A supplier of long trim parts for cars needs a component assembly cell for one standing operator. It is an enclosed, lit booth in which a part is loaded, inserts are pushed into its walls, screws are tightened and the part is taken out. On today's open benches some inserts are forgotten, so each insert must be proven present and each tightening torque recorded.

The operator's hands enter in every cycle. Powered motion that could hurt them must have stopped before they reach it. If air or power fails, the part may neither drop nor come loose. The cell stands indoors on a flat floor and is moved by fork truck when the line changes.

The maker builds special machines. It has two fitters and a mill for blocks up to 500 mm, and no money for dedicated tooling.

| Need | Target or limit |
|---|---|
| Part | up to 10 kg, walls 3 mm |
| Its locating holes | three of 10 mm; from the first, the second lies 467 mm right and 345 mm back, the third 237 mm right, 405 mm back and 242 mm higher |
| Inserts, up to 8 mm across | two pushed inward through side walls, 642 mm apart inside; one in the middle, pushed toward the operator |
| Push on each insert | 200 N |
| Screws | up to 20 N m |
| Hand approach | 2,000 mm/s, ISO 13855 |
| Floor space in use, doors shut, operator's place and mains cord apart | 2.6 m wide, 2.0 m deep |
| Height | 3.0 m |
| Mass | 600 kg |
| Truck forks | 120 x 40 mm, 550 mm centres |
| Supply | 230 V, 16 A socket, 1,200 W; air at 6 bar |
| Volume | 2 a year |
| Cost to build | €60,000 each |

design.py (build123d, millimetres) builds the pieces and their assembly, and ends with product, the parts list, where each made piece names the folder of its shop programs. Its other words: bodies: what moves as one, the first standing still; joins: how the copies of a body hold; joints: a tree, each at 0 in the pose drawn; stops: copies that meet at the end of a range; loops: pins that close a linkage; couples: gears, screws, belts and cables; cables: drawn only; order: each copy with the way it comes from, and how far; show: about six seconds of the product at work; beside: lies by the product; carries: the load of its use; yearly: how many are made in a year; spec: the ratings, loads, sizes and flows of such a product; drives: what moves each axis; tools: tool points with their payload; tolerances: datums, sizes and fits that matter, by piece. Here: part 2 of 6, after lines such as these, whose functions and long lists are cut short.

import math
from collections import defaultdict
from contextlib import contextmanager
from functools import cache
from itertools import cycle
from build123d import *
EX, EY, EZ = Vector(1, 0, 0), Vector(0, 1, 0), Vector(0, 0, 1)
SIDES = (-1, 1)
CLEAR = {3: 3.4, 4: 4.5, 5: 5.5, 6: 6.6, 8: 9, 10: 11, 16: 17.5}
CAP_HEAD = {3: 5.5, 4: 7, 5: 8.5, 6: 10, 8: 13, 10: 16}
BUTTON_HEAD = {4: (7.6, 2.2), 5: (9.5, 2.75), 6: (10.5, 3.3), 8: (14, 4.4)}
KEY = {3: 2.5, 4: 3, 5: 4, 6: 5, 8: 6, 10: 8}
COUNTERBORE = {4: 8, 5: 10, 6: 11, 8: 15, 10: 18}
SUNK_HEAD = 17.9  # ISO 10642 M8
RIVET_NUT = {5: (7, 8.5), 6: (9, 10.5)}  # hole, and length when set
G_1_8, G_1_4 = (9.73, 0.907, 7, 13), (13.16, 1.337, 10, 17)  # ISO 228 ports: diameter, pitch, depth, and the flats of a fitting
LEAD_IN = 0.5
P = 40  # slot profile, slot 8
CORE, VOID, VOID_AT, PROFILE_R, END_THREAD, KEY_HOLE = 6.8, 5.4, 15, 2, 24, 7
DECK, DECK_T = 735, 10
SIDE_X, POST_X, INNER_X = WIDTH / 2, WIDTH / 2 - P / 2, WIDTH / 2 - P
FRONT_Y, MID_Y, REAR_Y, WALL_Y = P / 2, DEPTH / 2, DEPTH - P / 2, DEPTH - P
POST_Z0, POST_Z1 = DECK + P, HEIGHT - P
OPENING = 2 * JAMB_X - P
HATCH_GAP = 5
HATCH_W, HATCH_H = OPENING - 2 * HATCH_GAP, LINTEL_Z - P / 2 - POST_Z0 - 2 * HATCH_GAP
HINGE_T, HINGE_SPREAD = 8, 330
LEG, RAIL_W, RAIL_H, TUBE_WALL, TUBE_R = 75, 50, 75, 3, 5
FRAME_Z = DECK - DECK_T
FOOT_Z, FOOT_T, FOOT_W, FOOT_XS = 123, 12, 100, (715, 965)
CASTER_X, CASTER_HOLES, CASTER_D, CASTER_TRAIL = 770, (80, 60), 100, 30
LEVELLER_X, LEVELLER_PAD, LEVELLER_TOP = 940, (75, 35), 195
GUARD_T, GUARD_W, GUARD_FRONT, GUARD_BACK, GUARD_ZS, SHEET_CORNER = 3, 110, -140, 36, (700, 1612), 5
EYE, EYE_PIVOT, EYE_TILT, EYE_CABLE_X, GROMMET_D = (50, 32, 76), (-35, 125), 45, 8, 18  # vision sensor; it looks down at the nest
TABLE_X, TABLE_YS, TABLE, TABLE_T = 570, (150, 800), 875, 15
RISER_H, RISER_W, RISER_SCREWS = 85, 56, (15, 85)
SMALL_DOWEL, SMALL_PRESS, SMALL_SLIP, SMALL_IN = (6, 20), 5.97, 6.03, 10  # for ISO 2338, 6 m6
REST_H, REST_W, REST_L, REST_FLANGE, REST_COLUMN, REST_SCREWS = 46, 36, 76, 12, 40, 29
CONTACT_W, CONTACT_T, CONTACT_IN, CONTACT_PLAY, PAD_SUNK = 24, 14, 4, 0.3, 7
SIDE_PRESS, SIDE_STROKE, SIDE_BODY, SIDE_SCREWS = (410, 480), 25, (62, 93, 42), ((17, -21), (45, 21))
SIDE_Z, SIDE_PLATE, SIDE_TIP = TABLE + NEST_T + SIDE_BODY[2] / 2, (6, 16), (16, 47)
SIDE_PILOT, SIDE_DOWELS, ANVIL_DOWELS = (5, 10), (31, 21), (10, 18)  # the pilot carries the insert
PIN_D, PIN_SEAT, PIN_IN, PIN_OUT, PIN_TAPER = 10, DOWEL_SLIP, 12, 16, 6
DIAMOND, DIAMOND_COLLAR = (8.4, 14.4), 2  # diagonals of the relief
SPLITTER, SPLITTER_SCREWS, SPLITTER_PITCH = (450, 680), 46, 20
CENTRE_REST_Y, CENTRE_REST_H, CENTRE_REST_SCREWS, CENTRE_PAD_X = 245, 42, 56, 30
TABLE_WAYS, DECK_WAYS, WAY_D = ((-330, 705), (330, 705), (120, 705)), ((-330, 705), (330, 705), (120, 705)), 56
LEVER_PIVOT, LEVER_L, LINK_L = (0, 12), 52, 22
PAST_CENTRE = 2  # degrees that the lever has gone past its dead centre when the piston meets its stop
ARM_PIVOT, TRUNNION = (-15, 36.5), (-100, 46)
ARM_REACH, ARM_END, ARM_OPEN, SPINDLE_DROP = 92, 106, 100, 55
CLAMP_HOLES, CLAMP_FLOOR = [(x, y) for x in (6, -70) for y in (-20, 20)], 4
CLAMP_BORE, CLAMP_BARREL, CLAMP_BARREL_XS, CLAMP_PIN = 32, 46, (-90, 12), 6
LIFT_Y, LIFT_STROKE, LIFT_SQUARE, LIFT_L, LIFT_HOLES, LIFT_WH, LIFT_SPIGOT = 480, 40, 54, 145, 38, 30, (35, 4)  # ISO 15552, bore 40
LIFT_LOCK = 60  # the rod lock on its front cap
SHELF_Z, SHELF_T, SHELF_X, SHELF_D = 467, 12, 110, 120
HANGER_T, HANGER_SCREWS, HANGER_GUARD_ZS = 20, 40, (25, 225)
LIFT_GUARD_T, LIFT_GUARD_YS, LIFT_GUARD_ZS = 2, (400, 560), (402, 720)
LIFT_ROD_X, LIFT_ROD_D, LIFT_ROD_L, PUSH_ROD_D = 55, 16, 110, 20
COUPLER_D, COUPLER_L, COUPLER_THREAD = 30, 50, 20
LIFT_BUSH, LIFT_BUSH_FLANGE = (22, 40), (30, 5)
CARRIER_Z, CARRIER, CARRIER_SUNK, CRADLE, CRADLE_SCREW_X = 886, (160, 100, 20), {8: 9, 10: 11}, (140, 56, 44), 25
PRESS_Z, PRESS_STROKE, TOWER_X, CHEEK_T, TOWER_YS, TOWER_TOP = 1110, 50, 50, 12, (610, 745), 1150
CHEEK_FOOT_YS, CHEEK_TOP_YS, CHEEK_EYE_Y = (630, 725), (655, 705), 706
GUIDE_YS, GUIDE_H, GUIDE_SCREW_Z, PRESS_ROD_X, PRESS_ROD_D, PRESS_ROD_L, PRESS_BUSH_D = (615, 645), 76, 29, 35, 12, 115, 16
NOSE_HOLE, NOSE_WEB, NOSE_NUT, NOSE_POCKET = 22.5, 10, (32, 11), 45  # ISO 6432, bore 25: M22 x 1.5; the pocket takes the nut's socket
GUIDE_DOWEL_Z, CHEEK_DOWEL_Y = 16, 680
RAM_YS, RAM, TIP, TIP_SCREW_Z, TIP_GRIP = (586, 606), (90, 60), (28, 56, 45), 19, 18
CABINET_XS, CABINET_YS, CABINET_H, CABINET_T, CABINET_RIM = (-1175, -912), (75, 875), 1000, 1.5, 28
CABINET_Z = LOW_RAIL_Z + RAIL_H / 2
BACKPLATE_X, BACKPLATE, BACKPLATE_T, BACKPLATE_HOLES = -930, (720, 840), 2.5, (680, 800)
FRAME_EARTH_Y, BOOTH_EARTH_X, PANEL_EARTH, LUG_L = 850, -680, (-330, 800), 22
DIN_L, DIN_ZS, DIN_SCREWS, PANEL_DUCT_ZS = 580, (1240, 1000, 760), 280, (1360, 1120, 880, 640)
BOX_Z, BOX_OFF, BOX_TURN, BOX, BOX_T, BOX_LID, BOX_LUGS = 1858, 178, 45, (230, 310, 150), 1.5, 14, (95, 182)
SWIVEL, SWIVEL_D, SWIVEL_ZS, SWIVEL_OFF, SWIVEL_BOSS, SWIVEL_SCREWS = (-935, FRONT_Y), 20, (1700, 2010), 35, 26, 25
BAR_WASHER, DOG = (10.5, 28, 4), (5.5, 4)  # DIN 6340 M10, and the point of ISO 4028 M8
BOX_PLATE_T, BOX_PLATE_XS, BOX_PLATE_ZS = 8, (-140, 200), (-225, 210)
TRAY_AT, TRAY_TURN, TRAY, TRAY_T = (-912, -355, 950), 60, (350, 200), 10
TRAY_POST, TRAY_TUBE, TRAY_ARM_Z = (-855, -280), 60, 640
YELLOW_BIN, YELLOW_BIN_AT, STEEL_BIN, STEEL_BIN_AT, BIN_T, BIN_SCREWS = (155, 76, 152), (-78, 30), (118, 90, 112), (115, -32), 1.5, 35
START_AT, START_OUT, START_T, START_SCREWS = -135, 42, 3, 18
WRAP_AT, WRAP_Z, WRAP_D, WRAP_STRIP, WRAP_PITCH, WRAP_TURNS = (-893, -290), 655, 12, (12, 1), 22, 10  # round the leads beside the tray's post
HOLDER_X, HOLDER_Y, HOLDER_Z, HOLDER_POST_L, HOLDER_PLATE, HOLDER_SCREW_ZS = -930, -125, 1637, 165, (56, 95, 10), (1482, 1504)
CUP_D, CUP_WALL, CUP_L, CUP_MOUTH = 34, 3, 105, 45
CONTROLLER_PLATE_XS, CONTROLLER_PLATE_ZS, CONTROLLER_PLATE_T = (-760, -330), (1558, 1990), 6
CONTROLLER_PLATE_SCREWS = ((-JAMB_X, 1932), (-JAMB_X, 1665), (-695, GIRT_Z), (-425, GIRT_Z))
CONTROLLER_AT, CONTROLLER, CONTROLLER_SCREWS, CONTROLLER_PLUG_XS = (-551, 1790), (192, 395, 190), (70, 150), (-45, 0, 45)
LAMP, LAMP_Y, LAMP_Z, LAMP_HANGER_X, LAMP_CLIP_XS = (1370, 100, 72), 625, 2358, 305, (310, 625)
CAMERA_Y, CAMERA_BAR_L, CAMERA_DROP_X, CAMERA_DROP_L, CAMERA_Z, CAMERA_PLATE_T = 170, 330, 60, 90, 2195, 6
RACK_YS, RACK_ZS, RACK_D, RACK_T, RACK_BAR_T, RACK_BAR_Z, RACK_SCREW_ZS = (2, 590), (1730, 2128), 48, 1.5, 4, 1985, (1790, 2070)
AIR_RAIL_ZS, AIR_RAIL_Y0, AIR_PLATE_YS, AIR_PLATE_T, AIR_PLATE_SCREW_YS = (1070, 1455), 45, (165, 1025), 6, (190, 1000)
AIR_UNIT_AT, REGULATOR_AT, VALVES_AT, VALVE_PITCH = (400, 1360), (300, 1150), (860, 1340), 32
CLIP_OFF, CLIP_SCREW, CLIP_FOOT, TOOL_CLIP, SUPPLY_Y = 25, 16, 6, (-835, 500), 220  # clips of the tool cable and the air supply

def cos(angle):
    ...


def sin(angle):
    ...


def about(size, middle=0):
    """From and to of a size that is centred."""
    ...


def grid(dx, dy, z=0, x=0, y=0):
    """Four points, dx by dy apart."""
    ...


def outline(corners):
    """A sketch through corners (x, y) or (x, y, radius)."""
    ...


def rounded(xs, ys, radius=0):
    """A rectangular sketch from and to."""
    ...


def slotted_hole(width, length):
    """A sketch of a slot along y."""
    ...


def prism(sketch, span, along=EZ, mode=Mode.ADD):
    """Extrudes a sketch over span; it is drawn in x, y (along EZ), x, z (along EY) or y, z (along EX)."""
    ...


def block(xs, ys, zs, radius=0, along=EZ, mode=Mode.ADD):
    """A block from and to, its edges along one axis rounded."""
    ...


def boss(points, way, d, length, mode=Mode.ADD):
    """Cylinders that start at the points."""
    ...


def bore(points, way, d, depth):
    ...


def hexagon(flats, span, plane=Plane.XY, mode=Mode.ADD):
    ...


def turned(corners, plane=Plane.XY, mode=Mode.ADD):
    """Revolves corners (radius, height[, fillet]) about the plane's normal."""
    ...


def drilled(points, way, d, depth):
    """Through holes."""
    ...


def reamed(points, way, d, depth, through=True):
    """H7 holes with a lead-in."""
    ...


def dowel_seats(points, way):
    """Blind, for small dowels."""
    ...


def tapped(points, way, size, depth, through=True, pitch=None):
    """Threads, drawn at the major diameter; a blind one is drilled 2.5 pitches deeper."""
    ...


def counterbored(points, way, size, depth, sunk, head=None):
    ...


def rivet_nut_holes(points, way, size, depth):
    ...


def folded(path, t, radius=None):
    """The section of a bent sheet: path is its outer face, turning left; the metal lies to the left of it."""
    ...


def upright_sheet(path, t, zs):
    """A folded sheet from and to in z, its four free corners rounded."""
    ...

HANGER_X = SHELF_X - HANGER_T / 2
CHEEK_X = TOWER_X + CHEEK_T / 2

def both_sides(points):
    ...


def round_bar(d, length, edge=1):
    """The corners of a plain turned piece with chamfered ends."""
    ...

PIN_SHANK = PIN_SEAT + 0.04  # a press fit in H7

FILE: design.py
PIN_SECTION = [(0, -PIN_IN), (PIN_SHANK / 2 - 0.5, -PIN_IN), (PIN_SHANK / 2, 1 - PIN_IN), (PIN_SHANK / 2, 0), (PIN_D / 2, 0),
               (PIN_D / 2, PIN_OUT - PIN_TAPER), (2, PIN_OUT), (0, PIN_OUT)]
DIAMOND_CORNERS = [(DIAMOND[0] / 2, 0), (0, DIAMOND[1] / 2), (-DIAMOND[0] / 2, 0), (0, -DIAMOND[1] / 2)]


def make_locating_pin():
    with BuildPart() as part:
        turned(PIN_SECTION)
    return part.part


def make_diamond_pin():
    """It locates along y only, so that the pitch of the work's holes may stray."""
    with BuildSketch() as relief:
        Circle(2 * PIN_D)
        add(outline(DIAMOND_CORNERS), mode=Mode.SUBTRACT)
    with BuildPart() as part:
        turned(PIN_SECTION)
        prism(relief.sketch, (DIAMOND_COLLAR, PIN_OUT), mode=Mode.SUBTRACT)
    return part.part


def make_centre_rest():
    with BuildPart() as part:
        block(about(140), about(90), (0, 26), 5)
        block(about(104), about(REST_W), (26, CENTRE_REST_H))
        for k in SIDES:
            block(about(CONTACT_W + CONTACT_PLAY, k * CENTRE_PAD_X), about(REST_W), (CENTRE_REST_H - CONTACT_IN, CENTRE_REST_H), mode=Mode.SUBTRACT)
        tapped([(k * CENTRE_PAD_X, 0, CENTRE_REST_H - CONTACT_IN) for k in SIDES], -EZ, 5, 11, through=False)
        tapped([(k * CENTRE_REST_SCREWS, 0, 0) for k in SIDES], EZ, 8, 17, through=False)
    return part.part


# ---- Centre lift
HANGER_H = FRAME_Z - SHELF_Z
LIFT_SHOULDER = LIFT_L + LIFT_LOCK + LIFT_WH
PUSH_ROD_Z = SHELF_Z + LIFT_SHOULDER
PUSH_ROD_L = CARRIER_Z - COUPLER_L - PUSH_ROD_Z


def make_lift_shelf():
    with BuildPart() as part:
        block(about(2 * SHELF_X), about(SHELF_D), (0, SHELF_T), 3)
        drilled(grid(2 * HANGER_X, 2 * HANGER_SCREWS, SHELF_T), -EZ, CLEAR[8], SHELF_T)
        drilled(grid(LIFT_HOLES, LIFT_HOLES, SHELF_T), -EZ, CLEAR[6], SHELF_T)  # ISO 15552, bore 40
        bore([(0, 0, 0)], EZ, LIFT_SPIGOT[0] + 1, SHELF_T)  # for the spigot on its rear cap
    return part.part


def make_hanger():
    """y up from the shelf."""
    w, waist = SHELF_D / 2, 28
    side = [(w, 0, 2), (w, 40, 10), (waist, 100, 20), (waist, HANGER_H - 100, 20), (w, HANGER_H - 40, 10), (w, HANGER_H, 2)]
    with BuildPart() as part:
        prism(outline(side + [(-x, y, r) for x, y, r in side[::-1]]), about(HANGER_T))
        tapped([(k * HANGER_SCREWS, 0, 0) for k in SIDES], EY, 8, 21, through=False)
        tapped([(k * HANGER_SCREWS, HANGER_H, 0) for k in SIDES], -EY, 8, 21, through=False)
        tapped([(0, y, HANGER_T / 2) for y in HANGER_GUARD_ZS], -EZ, 6, HANGER_T)
    return part.part


def make_lift_guard():
    x, (front, back) = SHELF_X + LIFT_GUARD_T, LIFT_GUARD_YS
    with BuildPart() as part:
        upright_sheet([(-x, back), (-x, front), (x, front), (x, back)], LIFT_GUARD_T, LIFT_GUARD_ZS)
        bore([(-x, LIFT_Y, SHELF_Z + z) for z in HANGER_GUARD_ZS], EX, CLEAR[6], 2 * x)
    return part.part


def make_push_rod():
    with BuildPart() as part:
        turned(round_bar(PUSH_ROD_D, PUSH_ROD_L))
        tapped([(0, 0, 0)], EZ, 12, 27, through=False, pitch=1.25)  # for an ISO 15552 rod
        tapped([(0, 0, PUSH_ROD_L)], -EZ, 10, COUPLER_THREAD + 3, through=False)
        drilled([(PUSH_ROD_D / 2, 0, PUSH_ROD_L - 50)], -EX, 6, PUSH_ROD_D)  # for a tommy bar
    return part.part


BUSH_PRESS, BUSH_PLAY = 0.06, 0.1  # pressing closes the bore by 0.04
LIFT_BUSH_SECTION = [(0, -LIFT_BUSH[1]), (LIFT_BUSH[0] / 2 - 0.5, -LIFT_BUSH[1]), ((LIFT_BUSH[0] + BUSH_PRESS) / 2, 1 - LIFT_BUSH[1]),
                     ((LIFT_BUSH[0] + BUSH_PRESS) / 2, 0), (LIFT_BUSH_FLANGE[0] / 2, 0), (LIFT_BUSH_FLANGE[0] / 2, LIFT_BUSH_FLANGE[1] - 0.5),
                     (LIFT_BUSH_FLANGE[0] / 2 - 0.5, LIFT_BUSH_FLANGE[1]), (0, LIFT_BUSH_FLANGE[1])]


def make_lift_bush():
    with BuildPart() as part:
        turned(LIFT_BUSH_SECTION)
        reamed([(0, 0, -LIFT_BUSH[1])], EZ, LIFT_ROD_D + BUSH_PLAY, LIFT_BUSH[1] + LIFT_BUSH_FLANGE[1])
    return part.part


def make_carrier():
    length, width, t = CARRIER
    with BuildPart() as part:
        block(about(length), about(width), (0, t), 6)
        counterbored([(k * LIFT_ROD_X, 0, t) for k in SIDES], -EZ, 8, t, CARRIER_SUNK[8])
        counterbored([(0, 0, t)], -EZ, 10, t, CARRIER_SUNK[10])
        tapped([(k * CRADLE_SCREW_X, 0, t) for k in SIDES], -EZ, 6, t)
    return part.part


CRADLE_FLOOR, CRADLE_SUNK = 26, 9


def make_cradle():
    length, width, height = CRADLE
    with BuildPart() as part:
        block(about(length), about(width), (0, height), 6)
        block(about(length - 50), about(width), (CRADLE_FLOOR, height), mode=Mode.SUBTRACT)  # the seat of the work
        counterbored([(k * CRADLE_SCREW_X, 0, CRADLE_FLOOR) for k in SIDES], -EZ, 6, CRADLE_FLOOR, CRADLE_SUNK, head=14)
    return part.part


# ---- Centre press
GUIDE_Y, GUIDE_T = sum(GUIDE_YS) / 2, GUIDE_YS[1] - GUIDE_YS[0]
TOWER_CAP_YS = (TOWER_YS[0] - 10, CHEEK_TOP_YS[1] + 25)
TOWER_CAP_T = 12


def make_cheek():
    """Drawn in the cell's y and z."""
    front, back = TOWER_YS
    with BuildPart() as part:
        prism(outline([(front, TABLE, 2), (back, TABLE, 2), (back, PRESS_Z - 40, 10), (TOWER_CAP_YS[1], TOWER_TOP, 2), (front, TOWER_TOP, 2)]), about(CHEEK_T))
        block((front + 30, back - 30), (TABLE + 50, PRESS_Z - 70), about(CHEEK_T), 12, mode=Mode.SUBTRACT)
        drilled([(GUIDE_Y, PRESS_Z + k * GUIDE_SCREW_Z, CHEEK_T / 2) for k in SIDES], -EZ, CLEAR[6], CHEEK_T)
        tapped([(CHEEK_EYE_Y, PRESS_Z, CHEEK_T / 2)], -EZ, 12, CHEEK_T, pitch=1)
        tapped([(y, TABLE, 0) for y in CHEEK_FOOT_YS], EY, 6, 18, through=False)
        tapped([(y, TOWER_TOP, 0) for y in CHEEK_TOP_YS], -EY, 6, 15, through=False)
        reamed([(GUIDE_Y, PRESS_Z + k * GUIDE_DOWEL_Z, CHEEK_T / 2) for k in SIDES], -EZ, SMALL_SLIP, CHEEK_T)
        dowel_seats([(CHEEK_DOWEL_Y, TABLE, 0)], EY)
        dowel_seats([(CHEEK_DOWEL_Y, TOWER_TOP, 0)], -EY)
    return part.part


def make_tower_cap():
    with BuildPart() as part:
        block(about(2 * TOWER_X + 44), TOWER_CAP_YS, (0, TOWER_CAP_T), 4)
        drilled([(x, y, TOWER_CAP_T) for x, y in both_sides([(CHEEK_X, y) for y in CHEEK_TOP_YS])], -EZ, CLEAR[6], TOWER_CAP_T)
        reamed([(0, GUIDE_Y, TOWER_CAP_T)], -EZ, PIN_SEAT, TOWER_CAP_T)
        reamed([(s * CHEEK_X, CHEEK_DOWEL_Y, TOWER_CAP_T) for s in SIDES], -EZ, SMALL_SLIP, TOWER_CAP_T)
    return part.part


def make_guide_block():
    """The cylinder's nose passes a plain hole: it is turned until its ports look down, and its nut is then tightened in the pocket."""
    with BuildPart() as part:
        block(about(2 * TOWER_X), about(GUIDE_H), (0, GUIDE_T), 2)
        bore([(0, 0, GUIDE_T)], -EZ, NOSE_POCKET, GUIDE_T - NOSE_WEB)
        drilled([(0, 0, NOSE_WEB)], -EZ, NOSE_HOLE, NOSE_WEB)  # nose of an ISO 6432 cylinder, bore 25
        reamed([(k * PRESS_ROD_X, 0, GUIDE_T) for k in SIDES], -EZ, PRESS_BUSH_D, GUIDE_T)
        for s in SIDES:
            tapped([(s * TOWER_X, k * GUIDE_SCREW_Z, GUIDE_T / 2) for k in SIDES], -EX * s, 6, 16, through=False)
            dowel_seats([(s * TOWER_X, k * GUIDE_DOWEL_Z, GUIDE_T / 2) for k in SIDES], -EX * s)
    return part.part


PRESS_BUSH_SECTION = round_bar(PRESS_BUSH_D + BUSH_PRESS, GUIDE_T, 0.5)


def make_press_bush():
    with BuildPart() as part:
        turned(PRESS_BUSH_SECTION)
        reamed([(0, 0, GUIDE_T)], -EZ, PRESS_ROD_D + BUSH_PLAY, GUIDE_T)
    return part.part


RAM_T = RAM_YS[1] - RAM_YS[0]


def make_ram():
    with BuildPart() as part:
        block(about(RAM[0]), about(RAM[1]), (0, RAM_T), 5)
        tapped([(0, 0, RAM_T)], -EZ, 10, RAM_T, pitch=1.25)  # for an ISO 6432 rod
        counterbored([(k * PRESS_ROD_X, 0, RAM_T) for k in SIDES], -EZ, 6, RAM_T, 7)
        tapped([(0, k * TIP_SCREW_Z, RAM_T) for k in SIDES], -EZ, 5, RAM_T)
    return part.part


def make_press_tip():
    width, height, length = TIP
    with BuildPart() as part:
        block(about(width), about(height), (0, length), 3)
        block(about(10), about(20), (length - 10, length), 4.5, mode=Mode.SUBTRACT)  # holds the insert
        counterbored([(0, k * TIP_SCREW_Z, length) for k in SIDES], -EZ, 5, length, length - TIP_GRIP, head=11)
    return part.part


# ======================================================================== Tray, operator box mount, tool holder, brackets
def bin_screws(at, along):
    return [(at[0] + k * BIN_SCREWS * along[0], at[1] + k * BIN_SCREWS * along[1]) for k in SIDES]


TRAY_SCREWS = bin_screws(YELLOW_BIN_AT, (1, 0)) + bin_screws(STEEL_BIN_AT, (0, 1))
READER_SCREW, READER_WAY = (-38, 14), (16, 40)


def make_tray():
    with BuildPart() as part:
        block(about(TRAY[0]), about(TRAY[1]), (-TRAY_T, 0), 8)
        bore([(*READER_WAY, 0)], -EZ, GROMMET_D, TRAY_T)
        tapped([(x, y, 0) for x, y in TRAY_SCREWS], -EZ, 5, TRAY_T)
        tapped([(START_AT + k * START_SCREWS, -TRAY[1] / 2, -TRAY_T / 2) for k in SIDES], EY, 5, 11, through=False)
    return part.part


def bin_floor(size):
    length, width, _ = size
    with BuildPart() as part:
        block(about(length - 2 * BIN_T), about(width - 2 * BIN_T), (0, BIN_T), BIN_T)
        bore([(k * BIN_SCREWS, 0, 0) for k in SIDES], EZ, CLEAR[5], BIN_T)
    return part.part


def bin_wall(size, holes=()):
    """A side and an end; two of them are welded round the floor."""
    length, width, height = size
    with BuildPart() as part:
        prism(folded([(BIN_T - length / 2, -width / 2), (length / 2, -width / 2), (length / 2, width / 2)], BIN_T), (0, height))
        for x, z in holes:
            bore([(x, -width / 2, z)], EY, CLEAR[5], BIN_T)
    return part.part


def make_yellow_bin_floor():
    return bin_floor(YELLOW_BIN)


def make_yellow_bin_wall():
    return bin_wall(YELLOW_BIN, [READER_SCREW])


def make_screw_bin_floor():
    return bin_floor(STEEL_BIN)


def make_screw_bin_wall():
    return bin_wall(STEEL_BIN)


START_TOP = 16


def make_start_bracket():
    """y = 0 is the tray's edge, z = 0 its top."""
    with BuildPart() as part:
        prism(folded([(0, -28), (0, START_TOP), (-START_OUT - 32, START_TOP)], START_T), about(66), EX)
        block(about(66), (-START_OUT - 32, 20), about(80), SHEET_CORNER, mode=Mode.INTERSECT)
        bore([(k * START_SCREWS, 0, -TRAY_T / 2) for k in SIDES], -EY, CLEAR[5], START_T)
        bore([(0, -START_OUT, START_TOP)], -EZ, 30.5, START_T)  # M30 button
    return part.part


SWIVEL_FOOT, SWIVEL_W, SWIVEL_OVER = 8, 28, 18


def make_swivel_block():
    """The bar runs along x."""
    with BuildPart() as part:
        block(about(2 * SWIVEL_SCREWS + 18), about(SWIVEL_W), (0, SWIVEL_FOOT))
        block(about(SWIVEL_BOSS), about(SWIVEL_W), (SWIVEL_FOOT, SWIVEL_OFF + SWIVEL_OVER))
        drilled([(k * SWIVEL_SCREWS, 0, SWIVEL_FOOT) for k in SIDES], -EZ, CLEAR[6], SWIVEL_FOOT)
        tapped([(0, 0, SWIVEL_OFF + SWIVEL_OVER)], -EZ, 8, SWIVEL_OVER - SWIVEL_D / 2 + 2)
        reamed([(SWIVEL_BOSS / 2, 0, SWIVEL_OFF)], -EX, SWIVEL_D + 0.05, SWIVEL_BOSS)
    return part.part


SWIVEL_TOP = SWIVEL_ZS[1] + SWIVEL_BOSS / 2
SWIVEL_L = SWIVEL_ZS[1] - SWIVEL_ZS[0] + SWIVEL_BOSS + 5
BOX_SWIVEL_ZS = (SWIVEL_ZS[0] + SWIVEL_BOSS, SWIVEL_ZS[1] - SWIVEL_BOSS)


def make_swivel_bar():
    """It hangs from a washer on the upper post block; a dog point in its cross hole keeps it from turning."""
    with BuildPart() as part:
        boss([(0, 0, 0)], EZ, SWIVEL_D, SWIVEL_L)
        tapped([(0, 0, SWIVEL_L)], -EZ, 10, 24, through=False)
        drilled([(-SWIVEL_D / 2, 0, SWIVEL_ZS[0] - SWIVEL_TOP + SWIVEL_L)], EX, 6, SWIVEL_D)
    return part.part


def make_box_plate():
    with BuildPart() as part:
        block(BOX_PLATE_XS, BOX_PLATE_ZS, (-BOX_PLATE_T, 0), 5)
        tapped(grid(2 * BOX_LUGS[0], 2 * BOX_LUGS[1]), -EZ, 6, BOX_PLATE_T)
        tapped([(BOX_OFF, z - BOX_Z + k * SWIVEL_SCREWS, 0) for z in BOX_SWIVEL_ZS for k in SIDES], -EZ, 6, BOX_PLATE_T)
    return part.part


def make_holder_plate():
    width, height, t = HOLDER_PLATE
    top = HOLDER_SCREW_ZS[1] + 12
    with BuildPart() as part:
        block(about(width), (top - height, top), (0, t), 4)
        drilled([(0, z, t) for z in HOLDER_SCREW_ZS], -EZ, CLEAR[6], t)
    return part.part


def make_tool_cup():
    with BuildPart() as part:
        boss([(0, 0, 0)], EZ, CUP_D, CUP_L)
        bore([(0, 0, 0)], EZ, CUP_D - 2 * CUP_WALL, CUP_L)
    return part.part


def controller_screws():
    return [(x, z) for x, z, _ in grid(2 * CONTROLLER_SCREWS[0], 2 * CONTROLLER_SCREWS[1], 0, *CONTROLLER_AT)]


def make_controller_plate():
    """Drawn in the cell's x and z."""
    with BuildPart() as part:
        block(CONTROLLER_PLATE_XS, CONTROLLER_PLATE_ZS, (0, CONTROLLER_PLATE_T), 3)
        bore([(x, z, 0) for x, z in [*CONTROLLER_PLATE_SCREWS, *controller_screws()]], EZ, CLEAR[6], CONTROLLER_PLATE_T)
    return part.part


HANGER_WEB_Y, HANGER_SHEET = MID_Y + 30, 2


def make_lamp_hanger():
    """Drawn in the cell's y and z."""
    with BuildPart() as part:
        prism(folded([(MID_Y - 14, POST_Z1 - HANGER_SHEET), (HANGER_WEB_Y, POST_Z1 - HANGER_SHEET), (HANGER_WEB_Y, LAMP_Z), (LAMP_Y + 14, LAMP_Z)],
                     HANGER_SHEET), about(30), EX)
        bore([(0, MID_Y, POST_Z1)], -EZ, CLEAR[6], HANGER_SHEET)
        bore([(0, LAMP_Y, LAMP_Z)], EZ, CLEAR[6], HANGER_SHEET)
    return part.part


CAMERA_TOP = POST_Z1 - P
CAMERA_NUT_ZS, CAMERA_SCREW_ZS = (CAMERA_TOP - 35, CAMERA_TOP - 70), (CAMERA_Z - 12, CAMERA_Z + 12)


def make_camera_plate():
    with BuildPart() as part:
        block(about(30), (CAMERA_Z - 26, CAMERA_TOP - 20), (0, CAMERA_PLATE_T), 3)
        bore([(0, z, 0) for z in CAMERA_NUT_ZS], EZ, CLEAR[6], CAMERA_PLATE_T)
        drilled([(0, z, CAMERA_PLATE_T) for z in CAMERA_SCREW_ZS], -EZ, CLEAR[4], CAMERA_PLATE_T)
    return part.part


def make_document_rack():
    """A tray, drawn in the cell's y and z, its flanges toward -z."""
    (y0, y1), (z0, z1), corner = RACK_YS, RACK_ZS, 2 * RACK_T + 1
    with BuildPart() as part:
        prism(folded([(y1, -RACK_D), (y1, 0), (y0, 0), (y0, -RACK_D)], RACK_T), (z0 + corner, z1 - corner), EY)
        prism(folded([(z1, -RACK_D), (z1, 0), (z0, 0), (z0, -RACK_D)], RACK_T), (y0 + corner, y1 - corner), EX)
        bore([(y, z, 0) for y in (FRONT_Y, MID_Y) for z in RACK_SCREW_ZS], -EZ, CLEAR[6], RACK_T)
    return part.part


def make_rack_bar():
    with BuildPart() as part:
        block(RACK_YS, about(28, RACK_BAR_Z), (-RACK_D - RACK_BAR_T, -RACK_D), 4)
    return part.part


AIR_UNIT_LUGS, REGULATOR_LUGS, VALVE_LUGS = [(-55, 48), (55, 48)], [(-36, 0), (36, 0)], [(-112, 0), (112, 0)]


def air_screws():
    return [(at[0] + x, at[1] + y) for at, lugs in ((AIR_UNIT_AT, AIR_UNIT_LUGS), (REGULATOR_AT, REGULATOR_LUGS), (VALVES_AT, VALVE_LUGS)) for x, y in lugs]


def make_air_plate():
    """Drawn in the cell's y and z."""
    with BuildPart() as part:
        block(AIR_PLATE_YS, (AIR_RAIL_ZS[0] - P / 2, AIR_RAIL_ZS[1] + P / 2), (0, AIR_PLATE_T), 4)
        bore([(y, z, 0) for y in AIR_PLATE_SCREW_YS for z in AIR_RAIL_ZS], EZ, CLEAR[6], AIR_PLATE_T)
        bore([(MID_Y, z, 0) for z in AIR_RAIL_ZS], EZ, 14, AIR_PLATE_T)  # the key reaches the rails' front screws
        tapped([(y, z, AIR_PLATE_T) for y, z in air_screws()], -EZ, 5, AIR_PLATE_T)
    return part.part


BACKPLATE_Z = CABINET_Z + CABINET_H / 2


def make_backplate():
    with BuildPart() as part:
        block(about(BACKPLATE[0]), about(BACKPLATE[1]), (0, BACKPLATE_T), 5)
        bore(grid(*BACKPLATE_HOLES), EZ, 8, BACKPLATE_T)  # wide, for the enclosure's welded studs
        rivet_nut_holes([(k * DIN_SCREWS, z - BACKPLATE_Z, BACKPLATE_T) for k in SIDES for z in DIN_ZS], -EZ, 5, BACKPLATE_T)
        rivet_nut_holes([(PANEL_EARTH[0], PANEL_EARTH[1] - BACKPLATE_Z, BACKPLATE_T)], -EZ, 6, BACKPLATE_T)
    return part.part


CABINET_GAP = -SIDE_X - CABINET_XS[1]
CABINET_SPACER_SECTION = round_bar(25, CABINET_GAP, 0.5)


def make_cabinet_spacer():
    with BuildPart() as part:
        turned(CABINET_SPACER_SECTION)
        drilled([(0, 0, CABINET_GAP)], -EZ, CLEAR[6], CABINET_GAP)
    return part.part


# ======================================================================== Standard parts
def shank(d, length, top=0):
    tip = min(0.12 * d, 0.6)
    return [(0, -length), (d / 2 - tip, -length), (d / 2, tip - length), (d / 2, top)]


def make_cap_screw(d, length):
    r = CAP_HEAD[d] / 2
    with BuildPart() as part:
        turned([*shank(d, length), (r, 0), (r, 0.9 * d), (0.9 * r, d), (0, d)])
        hexagon(KEY[d], (0.45 * d, d), mode=Mode.SUBTRACT)
    return part.part


def make_button_screw(d, length):
    across, height = BUTTON_HEAD[d]
    r = across / 2
    with BuildPart() as part:
        turned([*shank(d, length), (r, 0), (r, 0.15 * height), (0.9 * r, 0.4 * height), (0.45 * r, height), (0, height)])
        hexagon(KEY[d] * 0.8, (0.3 * height, height), mode=Mode.SUBTRACT)
    return part.part


def make_sunk_screw(length):
    with BuildPart() as part:
        turned([*shank(8, length, 4 - SUNK_HEAD / 2), (SUNK_HEAD / 2, 0), (0, 0)])
        hexagon(5, (-3.5, 0), mode=Mode.SUBTRACT)
    return part.part


def make_set_screw(length):
    with BuildPart() as part:
        turned([*shank(8, length), (0, 0)])
        hexagon(4, (-3, 0), mode=Mode.SUBTRACT)
    return part.part


def make_dog_screw():
    with BuildPart() as part:
        turned([*shank(DOG[0], 8 + DOG[1], -8), (4, -8), (4, 0), (0, 0)])
        hexagon(4, (-3, 0), mode=Mode.SUBTRACT)
    return part.part


def make_nut(d, flats, height):
    corner, edge = flats / 2 / cos(30), 0.06 * flats
    with BuildPart() as part:
        hexagon(flats, (0, height))
        turned([(d / 2, 0), (flats / 2, 0), (corner + 0.1, edge), (corner + 0.1, height - edge), (flats / 2, height), (d / 2, height)], mode=Mode.INTERSECT)
    return part.part


WASHER_T, SMALL_WASHER_T, TOOTHED_T, HEAVY_WASHER_T = 1.6, 1, 0.7, 4


def washer(inner, outer, t):
    with BuildPart() as part:
        turned([(inner / 2, 0), (outer / 2, 0), (outer / 2, t), (inner / 2, t)])
    return part.part


def make_washer():
    """ISO 7089 M6."""
    return washer(6.4, 12, WASHER_T)


def make_wide_washer():
    """ISO 7093 M6."""
    return washer(6.4, 18, WASHER_T)


def make_small_washer():
    """ISO 7089 M5."""
    return washer(5.3, 10, SMALL_WASHER_T)


def make_toothed_washer():
    """DIN 6798 A, M6."""
    return washer(6.4, 11, TOOTHED_T)


def make_heavy_washer():
    """DIN 6340 M8; it bridges a profile's slot."""
    return washer(8.4, 23, HEAVY_WASHER_T)


def make_bar_washer():
    return washer(*BAR_WASHER)


def make_rivet_nut(size):
    """With a flush head; the bulge that setting raises behind the wall is left out."""
    d, length = RIVET_NUT[size]
    with BuildPart() as part:
        turned([(0, -length), (d / 2 - 0.3, -length), (d / 2, 0.3 - length), (d / 2, -LEAD_IN), (d / 2 + LEAD_IN, 0), (0, 0)])
        bore([(0, 0, 0)], -EZ, size, length)
        bore([(0, 0, 0)], -EZ, size + 0.5, length - 1.2 * size)
    return part.part


def make_dowel(d, length):
    with BuildPart() as part:
        turned(round_bar(d, length, d / 10))
    return part.part


HAMMER, HAMMER_NECK = (16, 7.9, 5), 2.5


def make_hammer_nut():
    """Its square neck is rounded at two corners: it turns a quarter with its screw, and then jams between the slot's lips."""
    half = HAMMER[1] / 2
    with BuildPart() as part:
        block(about(HAMMER[0]), about(HAMMER[1]), (-HAMMER[2], 0))
        prism(outline([(half, half), (-half, half, half), (-half, -half), (half, -half, half)]), (0, HAMMER_NECK))
        bore([(0, 0, HAMMER_NECK)], -EZ, 6, HAMMER_NECK + HAMMER[2])
    return part.part


def make_end_cap():
    with BuildPart() as part:
        block(about(P), about(P), (0, 4), PROFILE_R)
        for x, y, _ in grid(2 * VOID_AT, 2 * VOID_AT):
            block(about(VOID, x), about(VOID, y), (-8, 0))
    return part.part

def tube_plug(w, h):
    with BuildPart() as part:
        block(about(w), about(h), (0, 3), TUBE_R)
        block(about(w - 2 * TUBE_WALL), about(h - 2 * TUBE_WALL), (-14, 0), TUBE_R - TUBE_WALL)
        block(about(w - 4 * TUBE_WALL), about(h - 4 * TUBE_WALL), (-14, 0), mode=Mode.SUBTRACT)
    return part.part


def make_outrigger_plug():
    return tube_plug(RAIL_W, RAIL_H)


def make_post_plug():
    return tube_plug(TRAY_TUBE, TRAY_TUBE)


ANGLE_T = 4


def make_angle_bracket():
    """It lies on z = 0 and against y = 0."""
    leg = P - 2
    with BuildPart() as part:
        prism(outline([(0, 0), (0, leg), (-ANGLE_T, leg), (-leg, ANGLE_T), (-leg, 0)]), about(28), EX)
        block(about(22), (-leg, -ANGLE_T), (ANGLE_T, leg), mode=Mode.SUBTRACT)
        bore([(0, -P / 2, 0)], EZ, CLEAR[6], ANGLE_T)
        bore([(0, 0, P / 2)], -EY, CLEAR[6], ANGLE_T)
    return part.part


def make_cable_clip():
    """The cable runs along y."""
    with BuildPart() as part:
        block((-9, CLIP_SCREW + 8), about(14), (0, CLIP_FOOT), 2)
        prism(outline([(-9, 1), (9, 1), (9, CLIP_OFF + 9, 8), (-9, CLIP_OFF + 9, 8)]), about(10), EY)
        bore([(0, -7, CLIP_OFF)], EY, 11, 14)
        bore([(CLIP_SCREW, 0, 0)], EZ, CLEAR[6], CLIP_FOOT)
    return part.part


def make_spiral_wrap():
    width, t = WRAP_STRIP
    with BuildPart() as part:
        with BuildLine():
            turns = Helix(WRAP_PITCH, WRAP_PITCH * WRAP_TURNS, (WRAP_D - t) / 2)
        with BuildSketch(Plane.XZ):
            add(rounded((WRAP_D / 2 - t, WRAP_D / 2), about(width)))
        sweep(path=turns, is_frenet=True)
    return part.part


def make_eye_bolt():
    """DIN 580 M10."""
    with BuildPart() as part:
        turned([*shank(10, 16), (12.5, 0), (12.5, 4), (8, 9), (0, 9)])
        with Locations(Plane((0, 0, 23), z_dir=EY)):
            Torus(17.5, 5)
    return part.part


BARB = 0.7


def snap_bush(d, t, wall, fingers):
    """For a hole d across in a plate t thick; its slit skirt has a barb."""
    r, under = d / 2 - 0.1, -t - 0.2
    with BuildPart() as part:
        turned([(r - wall, under - 3), (r - 0.4, under - 3), (r + BARB, under - 0.5), (r + BARB, under), (r, under), (r, 0), (r + 2 * wall, 0),
                (r + 2 * wall, 2.5, wall / 2), (r - wall, 2.5, wall)])
        with Locations((0, 0, -1)), PolarLocations(r, fingers):
            Box(4 * wall, 1.5, t + 3, align=(Align.CENTER, Align.CENTER, Align.MAX), mode=Mode.SUBTRACT)
    return part.part


def make_deck_bush():
    return snap_bush(WAY_D, DECK_T, 1.5, 12)


def make_table_bush():
    return snap_bush(WAY_D, TABLE_T, 1.5, 12)


def make_grommet():
    return snap_bush(GROMMET_D, DECK_T, 1.2, 6)


GLAND_BORE = 9.5


def make_gland():
    """M20 x 1.5."""
    with BuildPart() as part:
        turned([(0, -8), (10, -8), (10, 16), (10, 24, 4), (0, 24)])
        hexagon(24, (0, 5))
        hexagon(24, (9, 18))
        bore([(0, 0, -8)], EZ, GLAND_BORE, 32)
    return part.part


# ---- Running gear
CASTER_T = 4


def make_caster_fork():
    """The wheel trails toward +x; z from the floor."""
    under, axle = FOOT_Z - CASTER_T, CASTER_D / 2
    with BuildPart() as part:
        boss([(0, 0, under - 13)], EZ, 62, 13)
        for y in (-21, 18):
            prism(outline([(-22, under - 10), (-22, under - 24, 8), (CASTER_TRAIL - 8, axle - 12, 8), (CASTER_TRAIL + 14, axle - 12, 10), (26, under - 10)]), (y, y + 3), EY)
        boss([(CASTER_TRAIL, -25, axle)], EY, 12, 50)
    return part.part


def make_caster_plate():
    with BuildPart() as part:
        block(about(CASTER_HOLES[0] + 22), about(CASTER_HOLES[1] + 22), (FOOT_Z - CASTER_T, FOOT_Z), 8)
        bore(grid(*CASTER_HOLES, FOOT_Z), -EZ, CLEAR[8], CASTER_T)
    return part.part


def make_caster_wheel():
    r = CASTER_D / 2
    half = [(6, 18), (13, 18), (15, 9), (r - 14, 9), (r - 12, 16), (r, 16, 6)]
    with BuildPart() as part:
        turned(half + [(x, -y, *f) for x, y, *f in half[::-1]], Plane((CASTER_TRAIL, 0, r), z_dir=EY))
    return part.part


def make_leveller_pad():
    d, height = LEVELLER_PAD
    with BuildPart() as part:
        turned([(0, 0), (d / 2, 0, 3), (d / 2, height - 10, 5), (16, height), (7, height), (7, height - 15), (0, height - 15)])
    return part.part


def make_leveller_stud():
    height = LEVELLER_PAD[1]
    with BuildPart() as part:
        turned([(0, height - 15), (7, height - 15), (7, height), (8, height), (8, LEVELLER_TOP - 1), (7, LEVELLER_TOP), (0, LEVELLER_TOP)])
        hexagon(19, (height, height + 10))
    return part.part


# ---- Hatch hardware; z is the hinge's axis, the wall's face lies at y = -HINGE_T
HINGE_X, HINGE_SCREW, HINGE_SUNK = -(OPENING + HATCH_W) / 4, (P + HATCH_GAP) / 2, 3.5
GRIP_PITCH, GRIP_FOOT, LATCH_Z, LATCH_H, LATCH_SCREWS = 120, 6, 1480, 20, 34


def hinge_leaf(side, knuckles, gaps):
    block(sorted((0, side * 40)), (-HINGE_T, 0), (-24, 24))
    for z0, z1 in gaps:
        bore([(0, 0, z0)], EZ, 2 * HINGE_T + 0.6, z1 - z0)
    for z0, z1 in knuckles:
        boss([(0, 0, z0)], EZ, 2 * HINGE_T - 1, z1 - z0)
    bore([(side * HINGE_SCREW, 0, 0)], -EY, CLEAR[6], HINGE_T)
    bore([(side * HINGE_SCREW, 0, 0)], -EY, 11.5, HINGE_SUNK)


def make_hinge_frame_leaf():
    with BuildPart() as part:
        hinge_leaf(-1, [(-24, -12), (12, 24)], [(-12, 12)])
        boss([(0, 0, -12)], EZ, 6, 24)
    return part.part


def make_hinge_door_leaf():
    with BuildPart() as part:
        hinge_leaf(1, [(-11.9, 11.9)], [(-24, -11.9), (11.9, 24)])
        bore([(0, 0, -24)], EZ, 6.1, 48)
    return part.part


def make_hatch_handle():
    half = GRIP_PITCH / 2
    with BuildPart() as part:
        block(about(GRIP_PITCH + 24), about(22), (0, 42), 11, EY)
        block(about(GRIP_PITCH + 24), about(22), (0, 12))
        block(about(GRIP_PITCH - 24), about(22), (-12, 30), 8, EY, Mode.SUBTRACT)
        bore([(k * half, 0, 0) for k in SIDES], EZ, CLEAR[6], 42)
        bore([(k * half, 0, GRIP_FOOT) for k in SIDES], EZ, 11.5, 42)
    return part.part


def latch_body():
    block(about(2 * LATCH_SCREWS + 20), about(30), (0, LATCH_H), 3)
    bore([(k * LATCH_SCREWS, 0, 0) for k in SIDES], EZ, CLEAR[6], LATCH_H)
    bore([(k * LATCH_SCREWS, 0, GRIP_FOOT) for k in SIDES], EZ, 11.5, LATCH_H)


def make_hatch_switch():
    with BuildPart() as part:
        latch_body()
        boss([(-LATCH_SCREWS - 10, 0, LATCH_H / 2)], -EX, 12, 20)
    return part.part


def make_hatch_actuator():
    with BuildPart() as part:
        latch_body()
        block(about(40), (-15, P + HATCH_GAP + 12), (LATCH_H, LATCH_H + 8), 3)
    return part.part


# ---- Air cylinders
PISTON, FITTING_L, AIR_TUBE = 14, 36, 6


def cylinder_room(start, way, bore_d, stroke, rod_d, out):
    """The bore from start along way, and the rod's hole as far as out."""
    bore([start], way, bore_d, PISTON + stroke)
    bore([Vector(start) - way * 3], way, bore_d - 4, PISTON + stroke + 6)
    bore([start], way, rod_d + 0.1, out)


def port(at, way, depth, size=G_1_8):
    """A threaded port and its passage."""
    bore([at], way, size[0], size[2])
    bore([at], way, 2.5, depth)


def piston_and_rod(start, way, bore_d, rod_d, length):
    boss([start], way, bore_d - 0.1, PISTON)
    boss([start], way, rod_d, length)


def fitting_body(size, passage):
    """Screws into a port, and takes a tube at its other end."""
    d, _, depth, flats = size
    turned([*shank(d, depth - 1.5), (6.5, 0), (6.5, FITTING_L - 3), (4.5, FITTING_L - 3), (4.5, FITTING_L), (0, FITTING_L)])
    hexagon(flats, (0, 4))
    bore([(0, 0, -depth)], EZ, passage, FITTING_L + depth)
    bore([(0, 0, FITTING_L)], -EZ, AIR_TUBE + 0.2, 11)


def speed_controller(size, needle_zs):
    """The knobs of its needles face +x, on a body that swivels."""
    with BuildPart() as part:
        fitting_body(size, 2.5)
        boss([(4, 0, z) for z in needle_zs], EX, 8, 6)
        boss([(10, 0, z) for z in needle_zs], EX, 6, 5)
    return part.part


def make_speed_controller():
    """It meters the air in and lets it out freely, so that a stop leaves none in the cylinder and the next start is no jump."""
    return speed_controller(G_1_8, [15])


def make_lift_speed_controller():
    """It meters the air in and out, as the load comes down by its weight."""
    return speed_controller(G_1_4, [10, 20])


def make_quick_exhaust():
    """When its line's pressure falls, it vents the clamps' tubes on the spot, through the silencer round its body."""
    with BuildPart() as part:
        fitting_body(G_1_8, 4)
        turned([(6, 10), (8.5, 10), (8.5, 24), (6, 24)])
    return part.part


def turn_2d(point, centre, angle):
    x, z = point[0] - centre[0], point[1] - centre[1]
    return centre[0] + x * cos(angle) - z * sin(angle), centre[1] + x * sin(angle) + z * cos(angle)


def heading(a, b):
    return math.degrees(math.atan2(b[1] - a[1], b[0] - a[0]))


# The clamp is drawn open. It is shut when the lever's pivot, the arm's pin and the knee stand in line, and locked just past that:
# there the load holds the piston on its stop, without air.
KNEE_SHUT = (LEVER_PIVOT[0], LEVER_PIVOT[1] + LEVER_L)
KNEE_LOCKED = turn_2d(KNEE_SHUT, LEVER_PIVOT, -PAST_CENTRE)
ARM_PIN_SHUT = (KNEE_SHUT[0], KNEE_SHUT[1] - LINK_L)
ARM_PIN = turn_2d(ARM_PIN_SHUT, ARM_PIVOT, ARM_OPEN)
ARM_PIN_OFF = math.dist(LEVER_PIVOT, ARM_PIN)
LEVER_ANGLE = heading(LEVER_PIVOT, ARM_PIN) + math.degrees(math.acos((LEVER_L ** 2 + ARM_PIN_OFF ** 2 - LINK_L ** 2) / (2 * LEVER_L * ARM_PIN_OFF)))
KNEE = (LEVER_PIVOT[0] + LEVER_L * cos(LEVER_ANGLE), LEVER_PIVOT[1] + LEVER_L * sin(LEVER_ANGLE))
ROD_OUT = math.dist(TRUNNION, KNEE)
CLAMP_STROKE = math.dist(TRUNNION, KNEE_LOCKED) - ROD_OUT
CLAMP_PISTON_X, CLAMP_PORT_Z, ARM_W, LEAF_T, LEAF_GAP = CLAMP_BARREL_XS[0] + 14, 11, 12, 3, 0.3
LINK_Y, LEVER_Y = ARM_W / 2 + LEAF_GAP, ARM_W / 2 + LEAF_T + 2 * LEAF_GAP


def cross_pin(at, d, half, mode=Mode.ADD):
    boss([(at[0], -half, at[1])], EY, d, 2 * half, mode)


def leaves(sketch, inner, t=LEAF_T):
    prism(sketch, (inner, inner + t), EY)
    prism(sketch, (-inner - t, -inner), EY)


def strap_outline(length, width):
    with BuildSketch() as sketch:
        with Locations((length / 2, 0)):
            SlotCenterToCenter(length, width)
    return sketch.sketch


def make_clamp_base():
    (tx, tz), (ox, oz) = TRUNNION, ARM_PIVOT
    with BuildPart() as part:
        block((tx - 13, 16), about(RISER_W), (0, CLAMP_FLOOR), 4)
        leaves(outline([(ox - 14, 1), (13, 1), (13, 12, 4), (ox + 3, oz + 7, 5), (ox - 7, oz + 7, 5)]), LINK_Y)
        leaves(outline([(tx - 11, 1), (tx + 22, 1), (tx + 10, tz + 10, 8), (tx - 11, tz + 10, 8)]), RISER_W / 2 - 4, 4)
        cross_pin(ARM_PIVOT, CLAMP_PIN, LINK_Y + LEAF_T)
        cross_pin(LEVER_PIVOT, CLAMP_PIN + 0.1, RISER_W / 2, Mode.SUBTRACT)
        cross_pin(TRUNNION, 10.1, RISER_W / 2, Mode.SUBTRACT)
        bore([(x, y, 0) for x, y in CLAMP_HOLES], EZ, CLEAR[6], CLAMP_FLOOR)
    return part.part


def make_clamp_lever():
    with BuildPart() as part:
        leaves(strap_outline(LEVER_L, 14), LEVER_Y)
        for x in (0, LEVER_L):
            cross_pin((x, 0), CLAMP_PIN, LEVER_Y + LEAF_T + 1)
    return part.part


def make_clamp_link():
    with BuildPart() as part:
        leaves(strap_outline(LINK_L, 12), LINK_Y)
        cross_pin((LINK_L, 0), CLAMP_PIN, LINK_Y + LEAF_T)
        cross_pin((0, 0), CLAMP_PIN + 0.1, LEVER_Y, Mode.SUBTRACT)
    return part.part


ARM_AXIS = ARM_PIN_SHUT[1] - ARM_PIVOT[1]
SPINDLE_X, SPINDLE_TIP_L = ARM_REACH - ARM_PIVOT[0], 24


def make_clamp_arm():
    """From its pivot, as when shut; with the M8 spindle and its nuts."""
    pin, spindle = (-ARM_PIVOT[0], ARM_AXIS), Plane((SPINDLE_X, 0, ARM_AXIS))
    with BuildPart() as part:
        prism(outline([(-7, -7, 6), (pin[0] + 20, ARM_AXIS - 8, 20), (ARM_END + pin[0], ARM_AXIS - 8, 3), (ARM_END + pin[0], ARM_AXIS + 8, 3),
                       (pin[0] - 4, ARM_AXIS + 8, 10), (-7, 6, 6)]), about(ARM_W), EY)
        block((pin[0] + 40, SPINDLE_X - 10), about(6), about(16, ARM_AXIS), mode=Mode.SUBTRACT)
        boss([spindle.origin + EZ * 20], -EZ, 8, 20 + SPINDLE_DROP - SPINDLE_TIP_L / 2)
        hexagon(13, (8, 14), spindle)
        hexagon(13, (-14, -8), spindle)
        for at in ((0, 0), pin):
            cross_pin(at, CLAMP_PIN + 0.1, ARM_W / 2, Mode.SUBTRACT)
    return part.part


def make_clamp_tip():
    with BuildPart() as part:
        turned([(0, 0), (9, 0, 4), (13.5, SPINDLE_TIP_L * 0.6, 8), (11, SPINDLE_TIP_L, 3), (4, SPINDLE_TIP_L), (4, SPINDLE_TIP_L / 2), (0, SPINDLE_TIP_L / 2)],
               Plane((SPINDLE_X, 0, ARM_AXIS - SPINDLE_DROP)))
    return part.part


def make_clamp_barrel():
    (back, front), r = CLAMP_BARREL_XS, CLAMP_BARREL / 2
    gallery, far = r - 3.5, CLAMP_PISTON_X + PISTON + CLAMP_STROKE + 1.5
    with BuildPart() as part:
        turned([(0, back), (r, back, 3), (r, back + 14), (r - 1, back + 15), (r - 1, front - 25), (r, front - 24), (r, front, 2), (0, front)], Plane.YZ)
        cross_pin((0, 0), 10, RISER_W / 2)
        block((back + 18, front - 28), about(9), (r - 2, r + 4), 1)  # two reed switches
        cylinder_room((CLAMP_PISTON_X, 0, 0), EX, CLAMP_BORE, CLAMP_STROKE, 12, front - CLAMP_PISTON_X)
        port((back, 0, -CLAMP_PORT_Z), EX, 13)
        port((back, 0, CLAMP_PORT_Z), EX, 9.5)
        bore([(x, 0, CLAMP_PORT_Z) for x in (back + 8.5, far)], EZ, 2.4, gallery - CLAMP_PORT_Z + 0.5)
        bore([(back + 6, 0, gallery)], EX, 2.8, far - back - 4)
    return part.part


def make_clamp_rod():
    """From its eye."""
    back = CLAMP_PISTON_X - ROD_OUT
    with BuildPart() as part:
        piston_and_rod((back, 0, 0), EX, CLAMP_BORE, 12, -back - 12)
        prism(outline([(-20, -7), (7, -7, 6.5), (7, 7, 6.5), (-20, 7)]), about(ARM_W + 0.2), EY)
        cross_pin((0, 0), CLAMP_PIN + 0.1, ARM_W, Mode.SUBTRACT)
    return part.part


SIDE_BORE, SIDE_PISTON_X, SIDE_GUIDE_Y, SIDE_SUNK = 25, -52, 34, 7
SIDE_PORT_XS = (SIDE_PISTON_X - 1.5, SIDE_PISTON_X + PISTON + SIDE_STROKE + 1.5)


def make_side_cylinder():
    """It extends along +x from its front face."""
    length, width, height = SIDE_BODY
    screws = [(-x, k * abs(y), height) for x, y in SIDE_SCREWS for k in SIDES]
    with BuildPart() as part:
        block((-length, 0), about(width), (0, height), 3, EX)
        block((-length + 4, -8), about(6, 36), (height, height + 3))  # two reed switches
        cylinder_room((SIDE_PISTON_X, 0, height / 2), EX, SIDE_BORE, SIDE_STROKE, 12, -SIDE_PISTON_X)
        bore([(0, k * SIDE_GUIDE_Y, height / 2) for k in SIDES], -EX, 12.1, length)
        bore(screws, -EZ, CLEAR[6], height)
        bore(screws, -EZ, COUNTERBORE[6], SIDE_SUNK)
        bore([(-SIDE_DOWELS[0], -SIDE_DOWELS[1], 0)], EZ, SMALL_SLIP, SMALL_IN + 1)  # a hole and a slot for dowels
        prism(Pos(-SIDE_DOWELS[0], SIDE_DOWELS[1]) * slotted_hole(SMALL_SLIP, 8), (0, SMALL_IN + 1), mode=Mode.SUBTRACT)
        for x in SIDE_PORT_XS:
            port((x, 0, height), -EZ, 13)
    return part.part


def make_side_slide():
    length, width, height = SIDE_BODY
    with BuildPart() as part:
        piston_and_rod((SIDE_PISTON_X, 0, height / 2), EX, SIDE_BORE, 12, SIDE_PLATE[0] - SIDE_PISTON_X)
        boss([(SIDE_PLATE[0], k * SIDE_GUIDE_Y, height / 2) for k in SIDES], -EX, 12, length + 4)
        block(SIDE_PLATE, about(width - 2), (2, height - 2), 3, EX)
        boss([(SIDE_PLATE[1], 0, height / 2)], EX, 6, 10)
    return part.part


PRESS_BARREL_L, PRESS_NOSE, PRESS_PISTON_Z, PRESS_ROD_OUT = 120, 22, -92, 50
PRESS_PORT_ZS = (PRESS_PISTON_Z - 14, -14)


def make_press_cylinder():
    """ISO 6432, bore 25; it extends along +z from the shoulder of its nose."""
    back = -PRESS_BARREL_L
    with BuildPart() as part:
        turned([(0, back - 20), (11, back - 20), (11, back), (16, back), (16, back + 24), (13.5, back + 24), (13.5, -24), (16, -24), (16, 0),
                (11, 0), (11, PRESS_NOSE), (0, PRESS_NOSE)])
        for z in (PRESS_PISTON_Z + 4, -42):  # two reed switches on bands
            boss([(0, 0, z)], EZ, 29, 9)
            block(about(9), (-22, -13), (z - 4, z + 13))
        cylinder_room((0, 0, PRESS_PISTON_Z), EZ, 25, PRESS_STROKE, 10, PRESS_NOSE - PRESS_PISTON_Z)
        for z, way in zip(PRESS_PORT_ZS, (EZ, -EZ)):
            block(about(16), (15, 17), about(16, z), mode=Mode.SUBTRACT)
            port((0, 15, z), -EY, 8)
            bore([(0, 7.5, z)], way, 2.4, 13)
    return part.part


def make_press_piston():
    with BuildPart() as part:
        piston_and_rod((0, 0, PRESS_PISTON_Z), EZ, 25, 10, PRESS_ROD_OUT - PRESS_PISTON_Z)
    return part.part


LIFT_PISTON_Z, LIFT_CAP = 45, 30
LIFT_PORT_ZS = (LIFT_CAP / 2, LIFT_L - LIFT_CAP / 2)
LIFT_LOCK_PORT = (0, LIFT_SQUARE / 2 + 14, LIFT_L + LIFT_LOCK / 2)


def make_lift_cylinder():
    """ISO 15552, bore 40. Springs shut its lock on the rod whenever the air is off; the lock's inside is left out."""
    half, top = LIFT_SQUARE / 2, LIFT_L + LIFT_LOCK
    with BuildPart() as part:
        block(about(LIFT_SQUARE - 4), about(LIFT_SQUARE - 4), (0, LIFT_L), 9)
        for z in (0, LIFT_L - LIFT_CAP):
            block(about(LIFT_SQUARE), about(LIFT_SQUARE), (z, z + LIFT_CAP), 6)
        block(about(LIFT_SQUARE), about(LIFT_SQUARE), (LIFT_L, top), 12)
        boss([LIFT_LOCK_PORT], -EY, 12, 14)
        bore([LIFT_LOCK_PORT], -EY, AIR_TUBE + 0.2, 20)
        boss([(0, 0, top)], EZ, LIFT_SPIGOT[0], 18)
        boss([(0, 0, 0)], -EZ, *LIFT_SPIGOT)
        block((half - 3, half + 3), about(7), (LIFT_CAP + 8, LIFT_L - LIFT_CAP - 8))  # two reed switches
        cylinder_room((0, 0, LIFT_PISTON_Z), EZ, 40, LIFT_STROKE, LIFT_ROD_D, top + 18 - LIFT_PISTON_Z)
        bore(grid(LIFT_HOLES, LIFT_HOLES), EZ, 6, 16)
        for z, way in zip(LIFT_PORT_ZS, (EZ, -EZ)):
            port((0, half, z), -EY, 14, G_1_4)
            bore([(0, 14, z)], way, 2.4, 30)
    return part.part


def make_lift_piston():
    with BuildPart() as part:
        piston_and_rod((0, 0, LIFT_PISTON_Z), EZ, 40, LIFT_ROD_D, LIFT_SHOULDER - LIFT_PISTON_Z)
        boss([(0, 0, LIFT_SHOULDER)], EZ, 12, 24)
    return part.part


def make_rod_coupler():
    """Its stud floats in its body, so that the guides alone set the carrier's line; drawn as one piece."""
    with BuildPart() as part:
        turned([*shank(10, COUPLER_THREAD, 6), (COUPLER_D / 2, 6, 2), (COUPLER_D / 2, 30, 2), (0, 30)])
        hexagon(13, (0, 5))
        hexagon(19, (30, COUPLER_L))
        bore([(0, 0, COUPLER_L)], -EZ, 10, COUPLER_THREAD)
    return part.part


def ground_rod(d, length, thread, ends):
    with BuildPart() as part:
        turned(round_bar(d, length, 0.5))
        for end in ends:
            bore([(0, 0, end * length)], -EZ if end else EZ, thread, 2.75 * thread)
    return part.part


def make_lift_rod():
    return ground_rod(LIFT_ROD_D, LIFT_ROD_L, 8, (0,))


def make_press_rod():
    return ground_rod(PRESS_ROD_D, PRESS_ROD_L, 6, (0,))


SPLITTER_H, SPLITTER_ROWS, EAR_T = 30, (-10, 10), 6
SPLITTER_XS = [(k - 1.5) * SPLITTER_PITCH for k in range(4)]
SPLITTER_INLETS = [(SPLITTER_XS[0], y, SPLITTER_H) for y in SPLITTER_ROWS]


def make_air_splitter():
    """Two galleries, each with a threaded inlet and three push-in ports."""
    with BuildPart() as part:
        block(about(2 * SPLITTER_SCREWS + 14), about(40), (0, EAR_T), 3)
        block(about(4 * SPLITTER_PITCH - 2), about(40), (0, SPLITTER_H - 6), 2)
        mouths = [(x, y, SPLITTER_H) for x in SPLITTER_XS for y in SPLITTER_ROWS]
        boss(mouths, -EZ, 12, 6)
        boss(SPLITTER_INLETS, -EZ, 16, 6)
        bore(mouths, -EZ, AIR_TUBE + 0.2, 18)
        bore(SPLITTER_INLETS, -EZ, G_1_8[0], G_1_8[2])
        bore([(SPLITTER_XS[0] - 5, y, 11) for y in SPLITTER_ROWS], EX, 7, 3 * SPLITTER_PITCH + 10)
        bore([(k * SPLITTER_SCREWS, 0, 0) for k in SIDES], EZ, CLEAR[6], EAR_T)
    return part.part


# ---- Air panel: x rearward, y up, z out from the plate
AIR_AXIS, AIR_HALF, SUPPLY_TUBE, DUMP_XS = 34, 105, 10, (14, 38)
VALVE_XS = [(k - 2.5) * VALVE_PITCH for k in range(6)]
VALVE_HALF, VALVE_BASE, VALVE_PORT_ZS = 102, (90, 36), (10, 25)
LOCK_TAP_X = 9 - VALVE_HALF  # from the supply gallery to the lift's rod lock


def lugs(points, t=EAR_T, d=CLEAR[5]):
    bore([(x, y, 0) for x, y in points], EZ, d, t)


def make_air_unit():
    """Lockable valve, filter-regulator with bowl and gauge, two dump valves in series with a soft start, pressure switch."""
    with BuildPart() as part:
        for x in (-78, -26, 26, 78):
            block(about(48, x), about(54), (8, 60), 6, EY)
        boss([(-AIR_HALF, 0, AIR_AXIS)], EX, 30, 2 * AIR_HALF)
        for x, y in AIR_UNIT_LUGS:
            block(about(18, x), (-22, y + 10), (0, EAR_T), 3)
            block(about(18, x), about(44), (0, 12))
        turned([(0, 27), (21, 27), (21, 112, 12), (4, 112), (4, 124), (0, 124)], Plane((-26, 0, AIR_AXIS), z_dir=-EY))
        boss([(-26, 0, 60)], EZ, 38, 14)
        boss([(26, -27, AIR_AXIS)], -EY, 22, 45)
        bore([(-AIR_HALF, 0, AIR_AXIS)], EX, SUPPLY_TUBE + 0.2, 2 * AIR_HALF)
        lugs(AIR_UNIT_LUGS)
    return part.part


def knob(x, y, d, length):
    with BuildPart() as part:
        turned([(0, 0), (d / 2, 0), (d / 2 - 2, length, 4), (0, length)], Plane((x, y, AIR_AXIS), z_dir=EY))
    return part.part


def make_filter_knob():
    return knob(-26, 27, 40, 52)


def make_shut_off_knob():
    return knob(-82, 27, 32, 28)


def make_dump_solenoid():
    """With the switch that reports its valve's spool."""
    with BuildPart() as part:
        block(about(22), (27, 78), (14, 52), 3)
    return part.part


def make_pressure_switch():
    with BuildPart() as part:
        block((68, 100), (27, 62), (16, 52), 3)
    return part.part
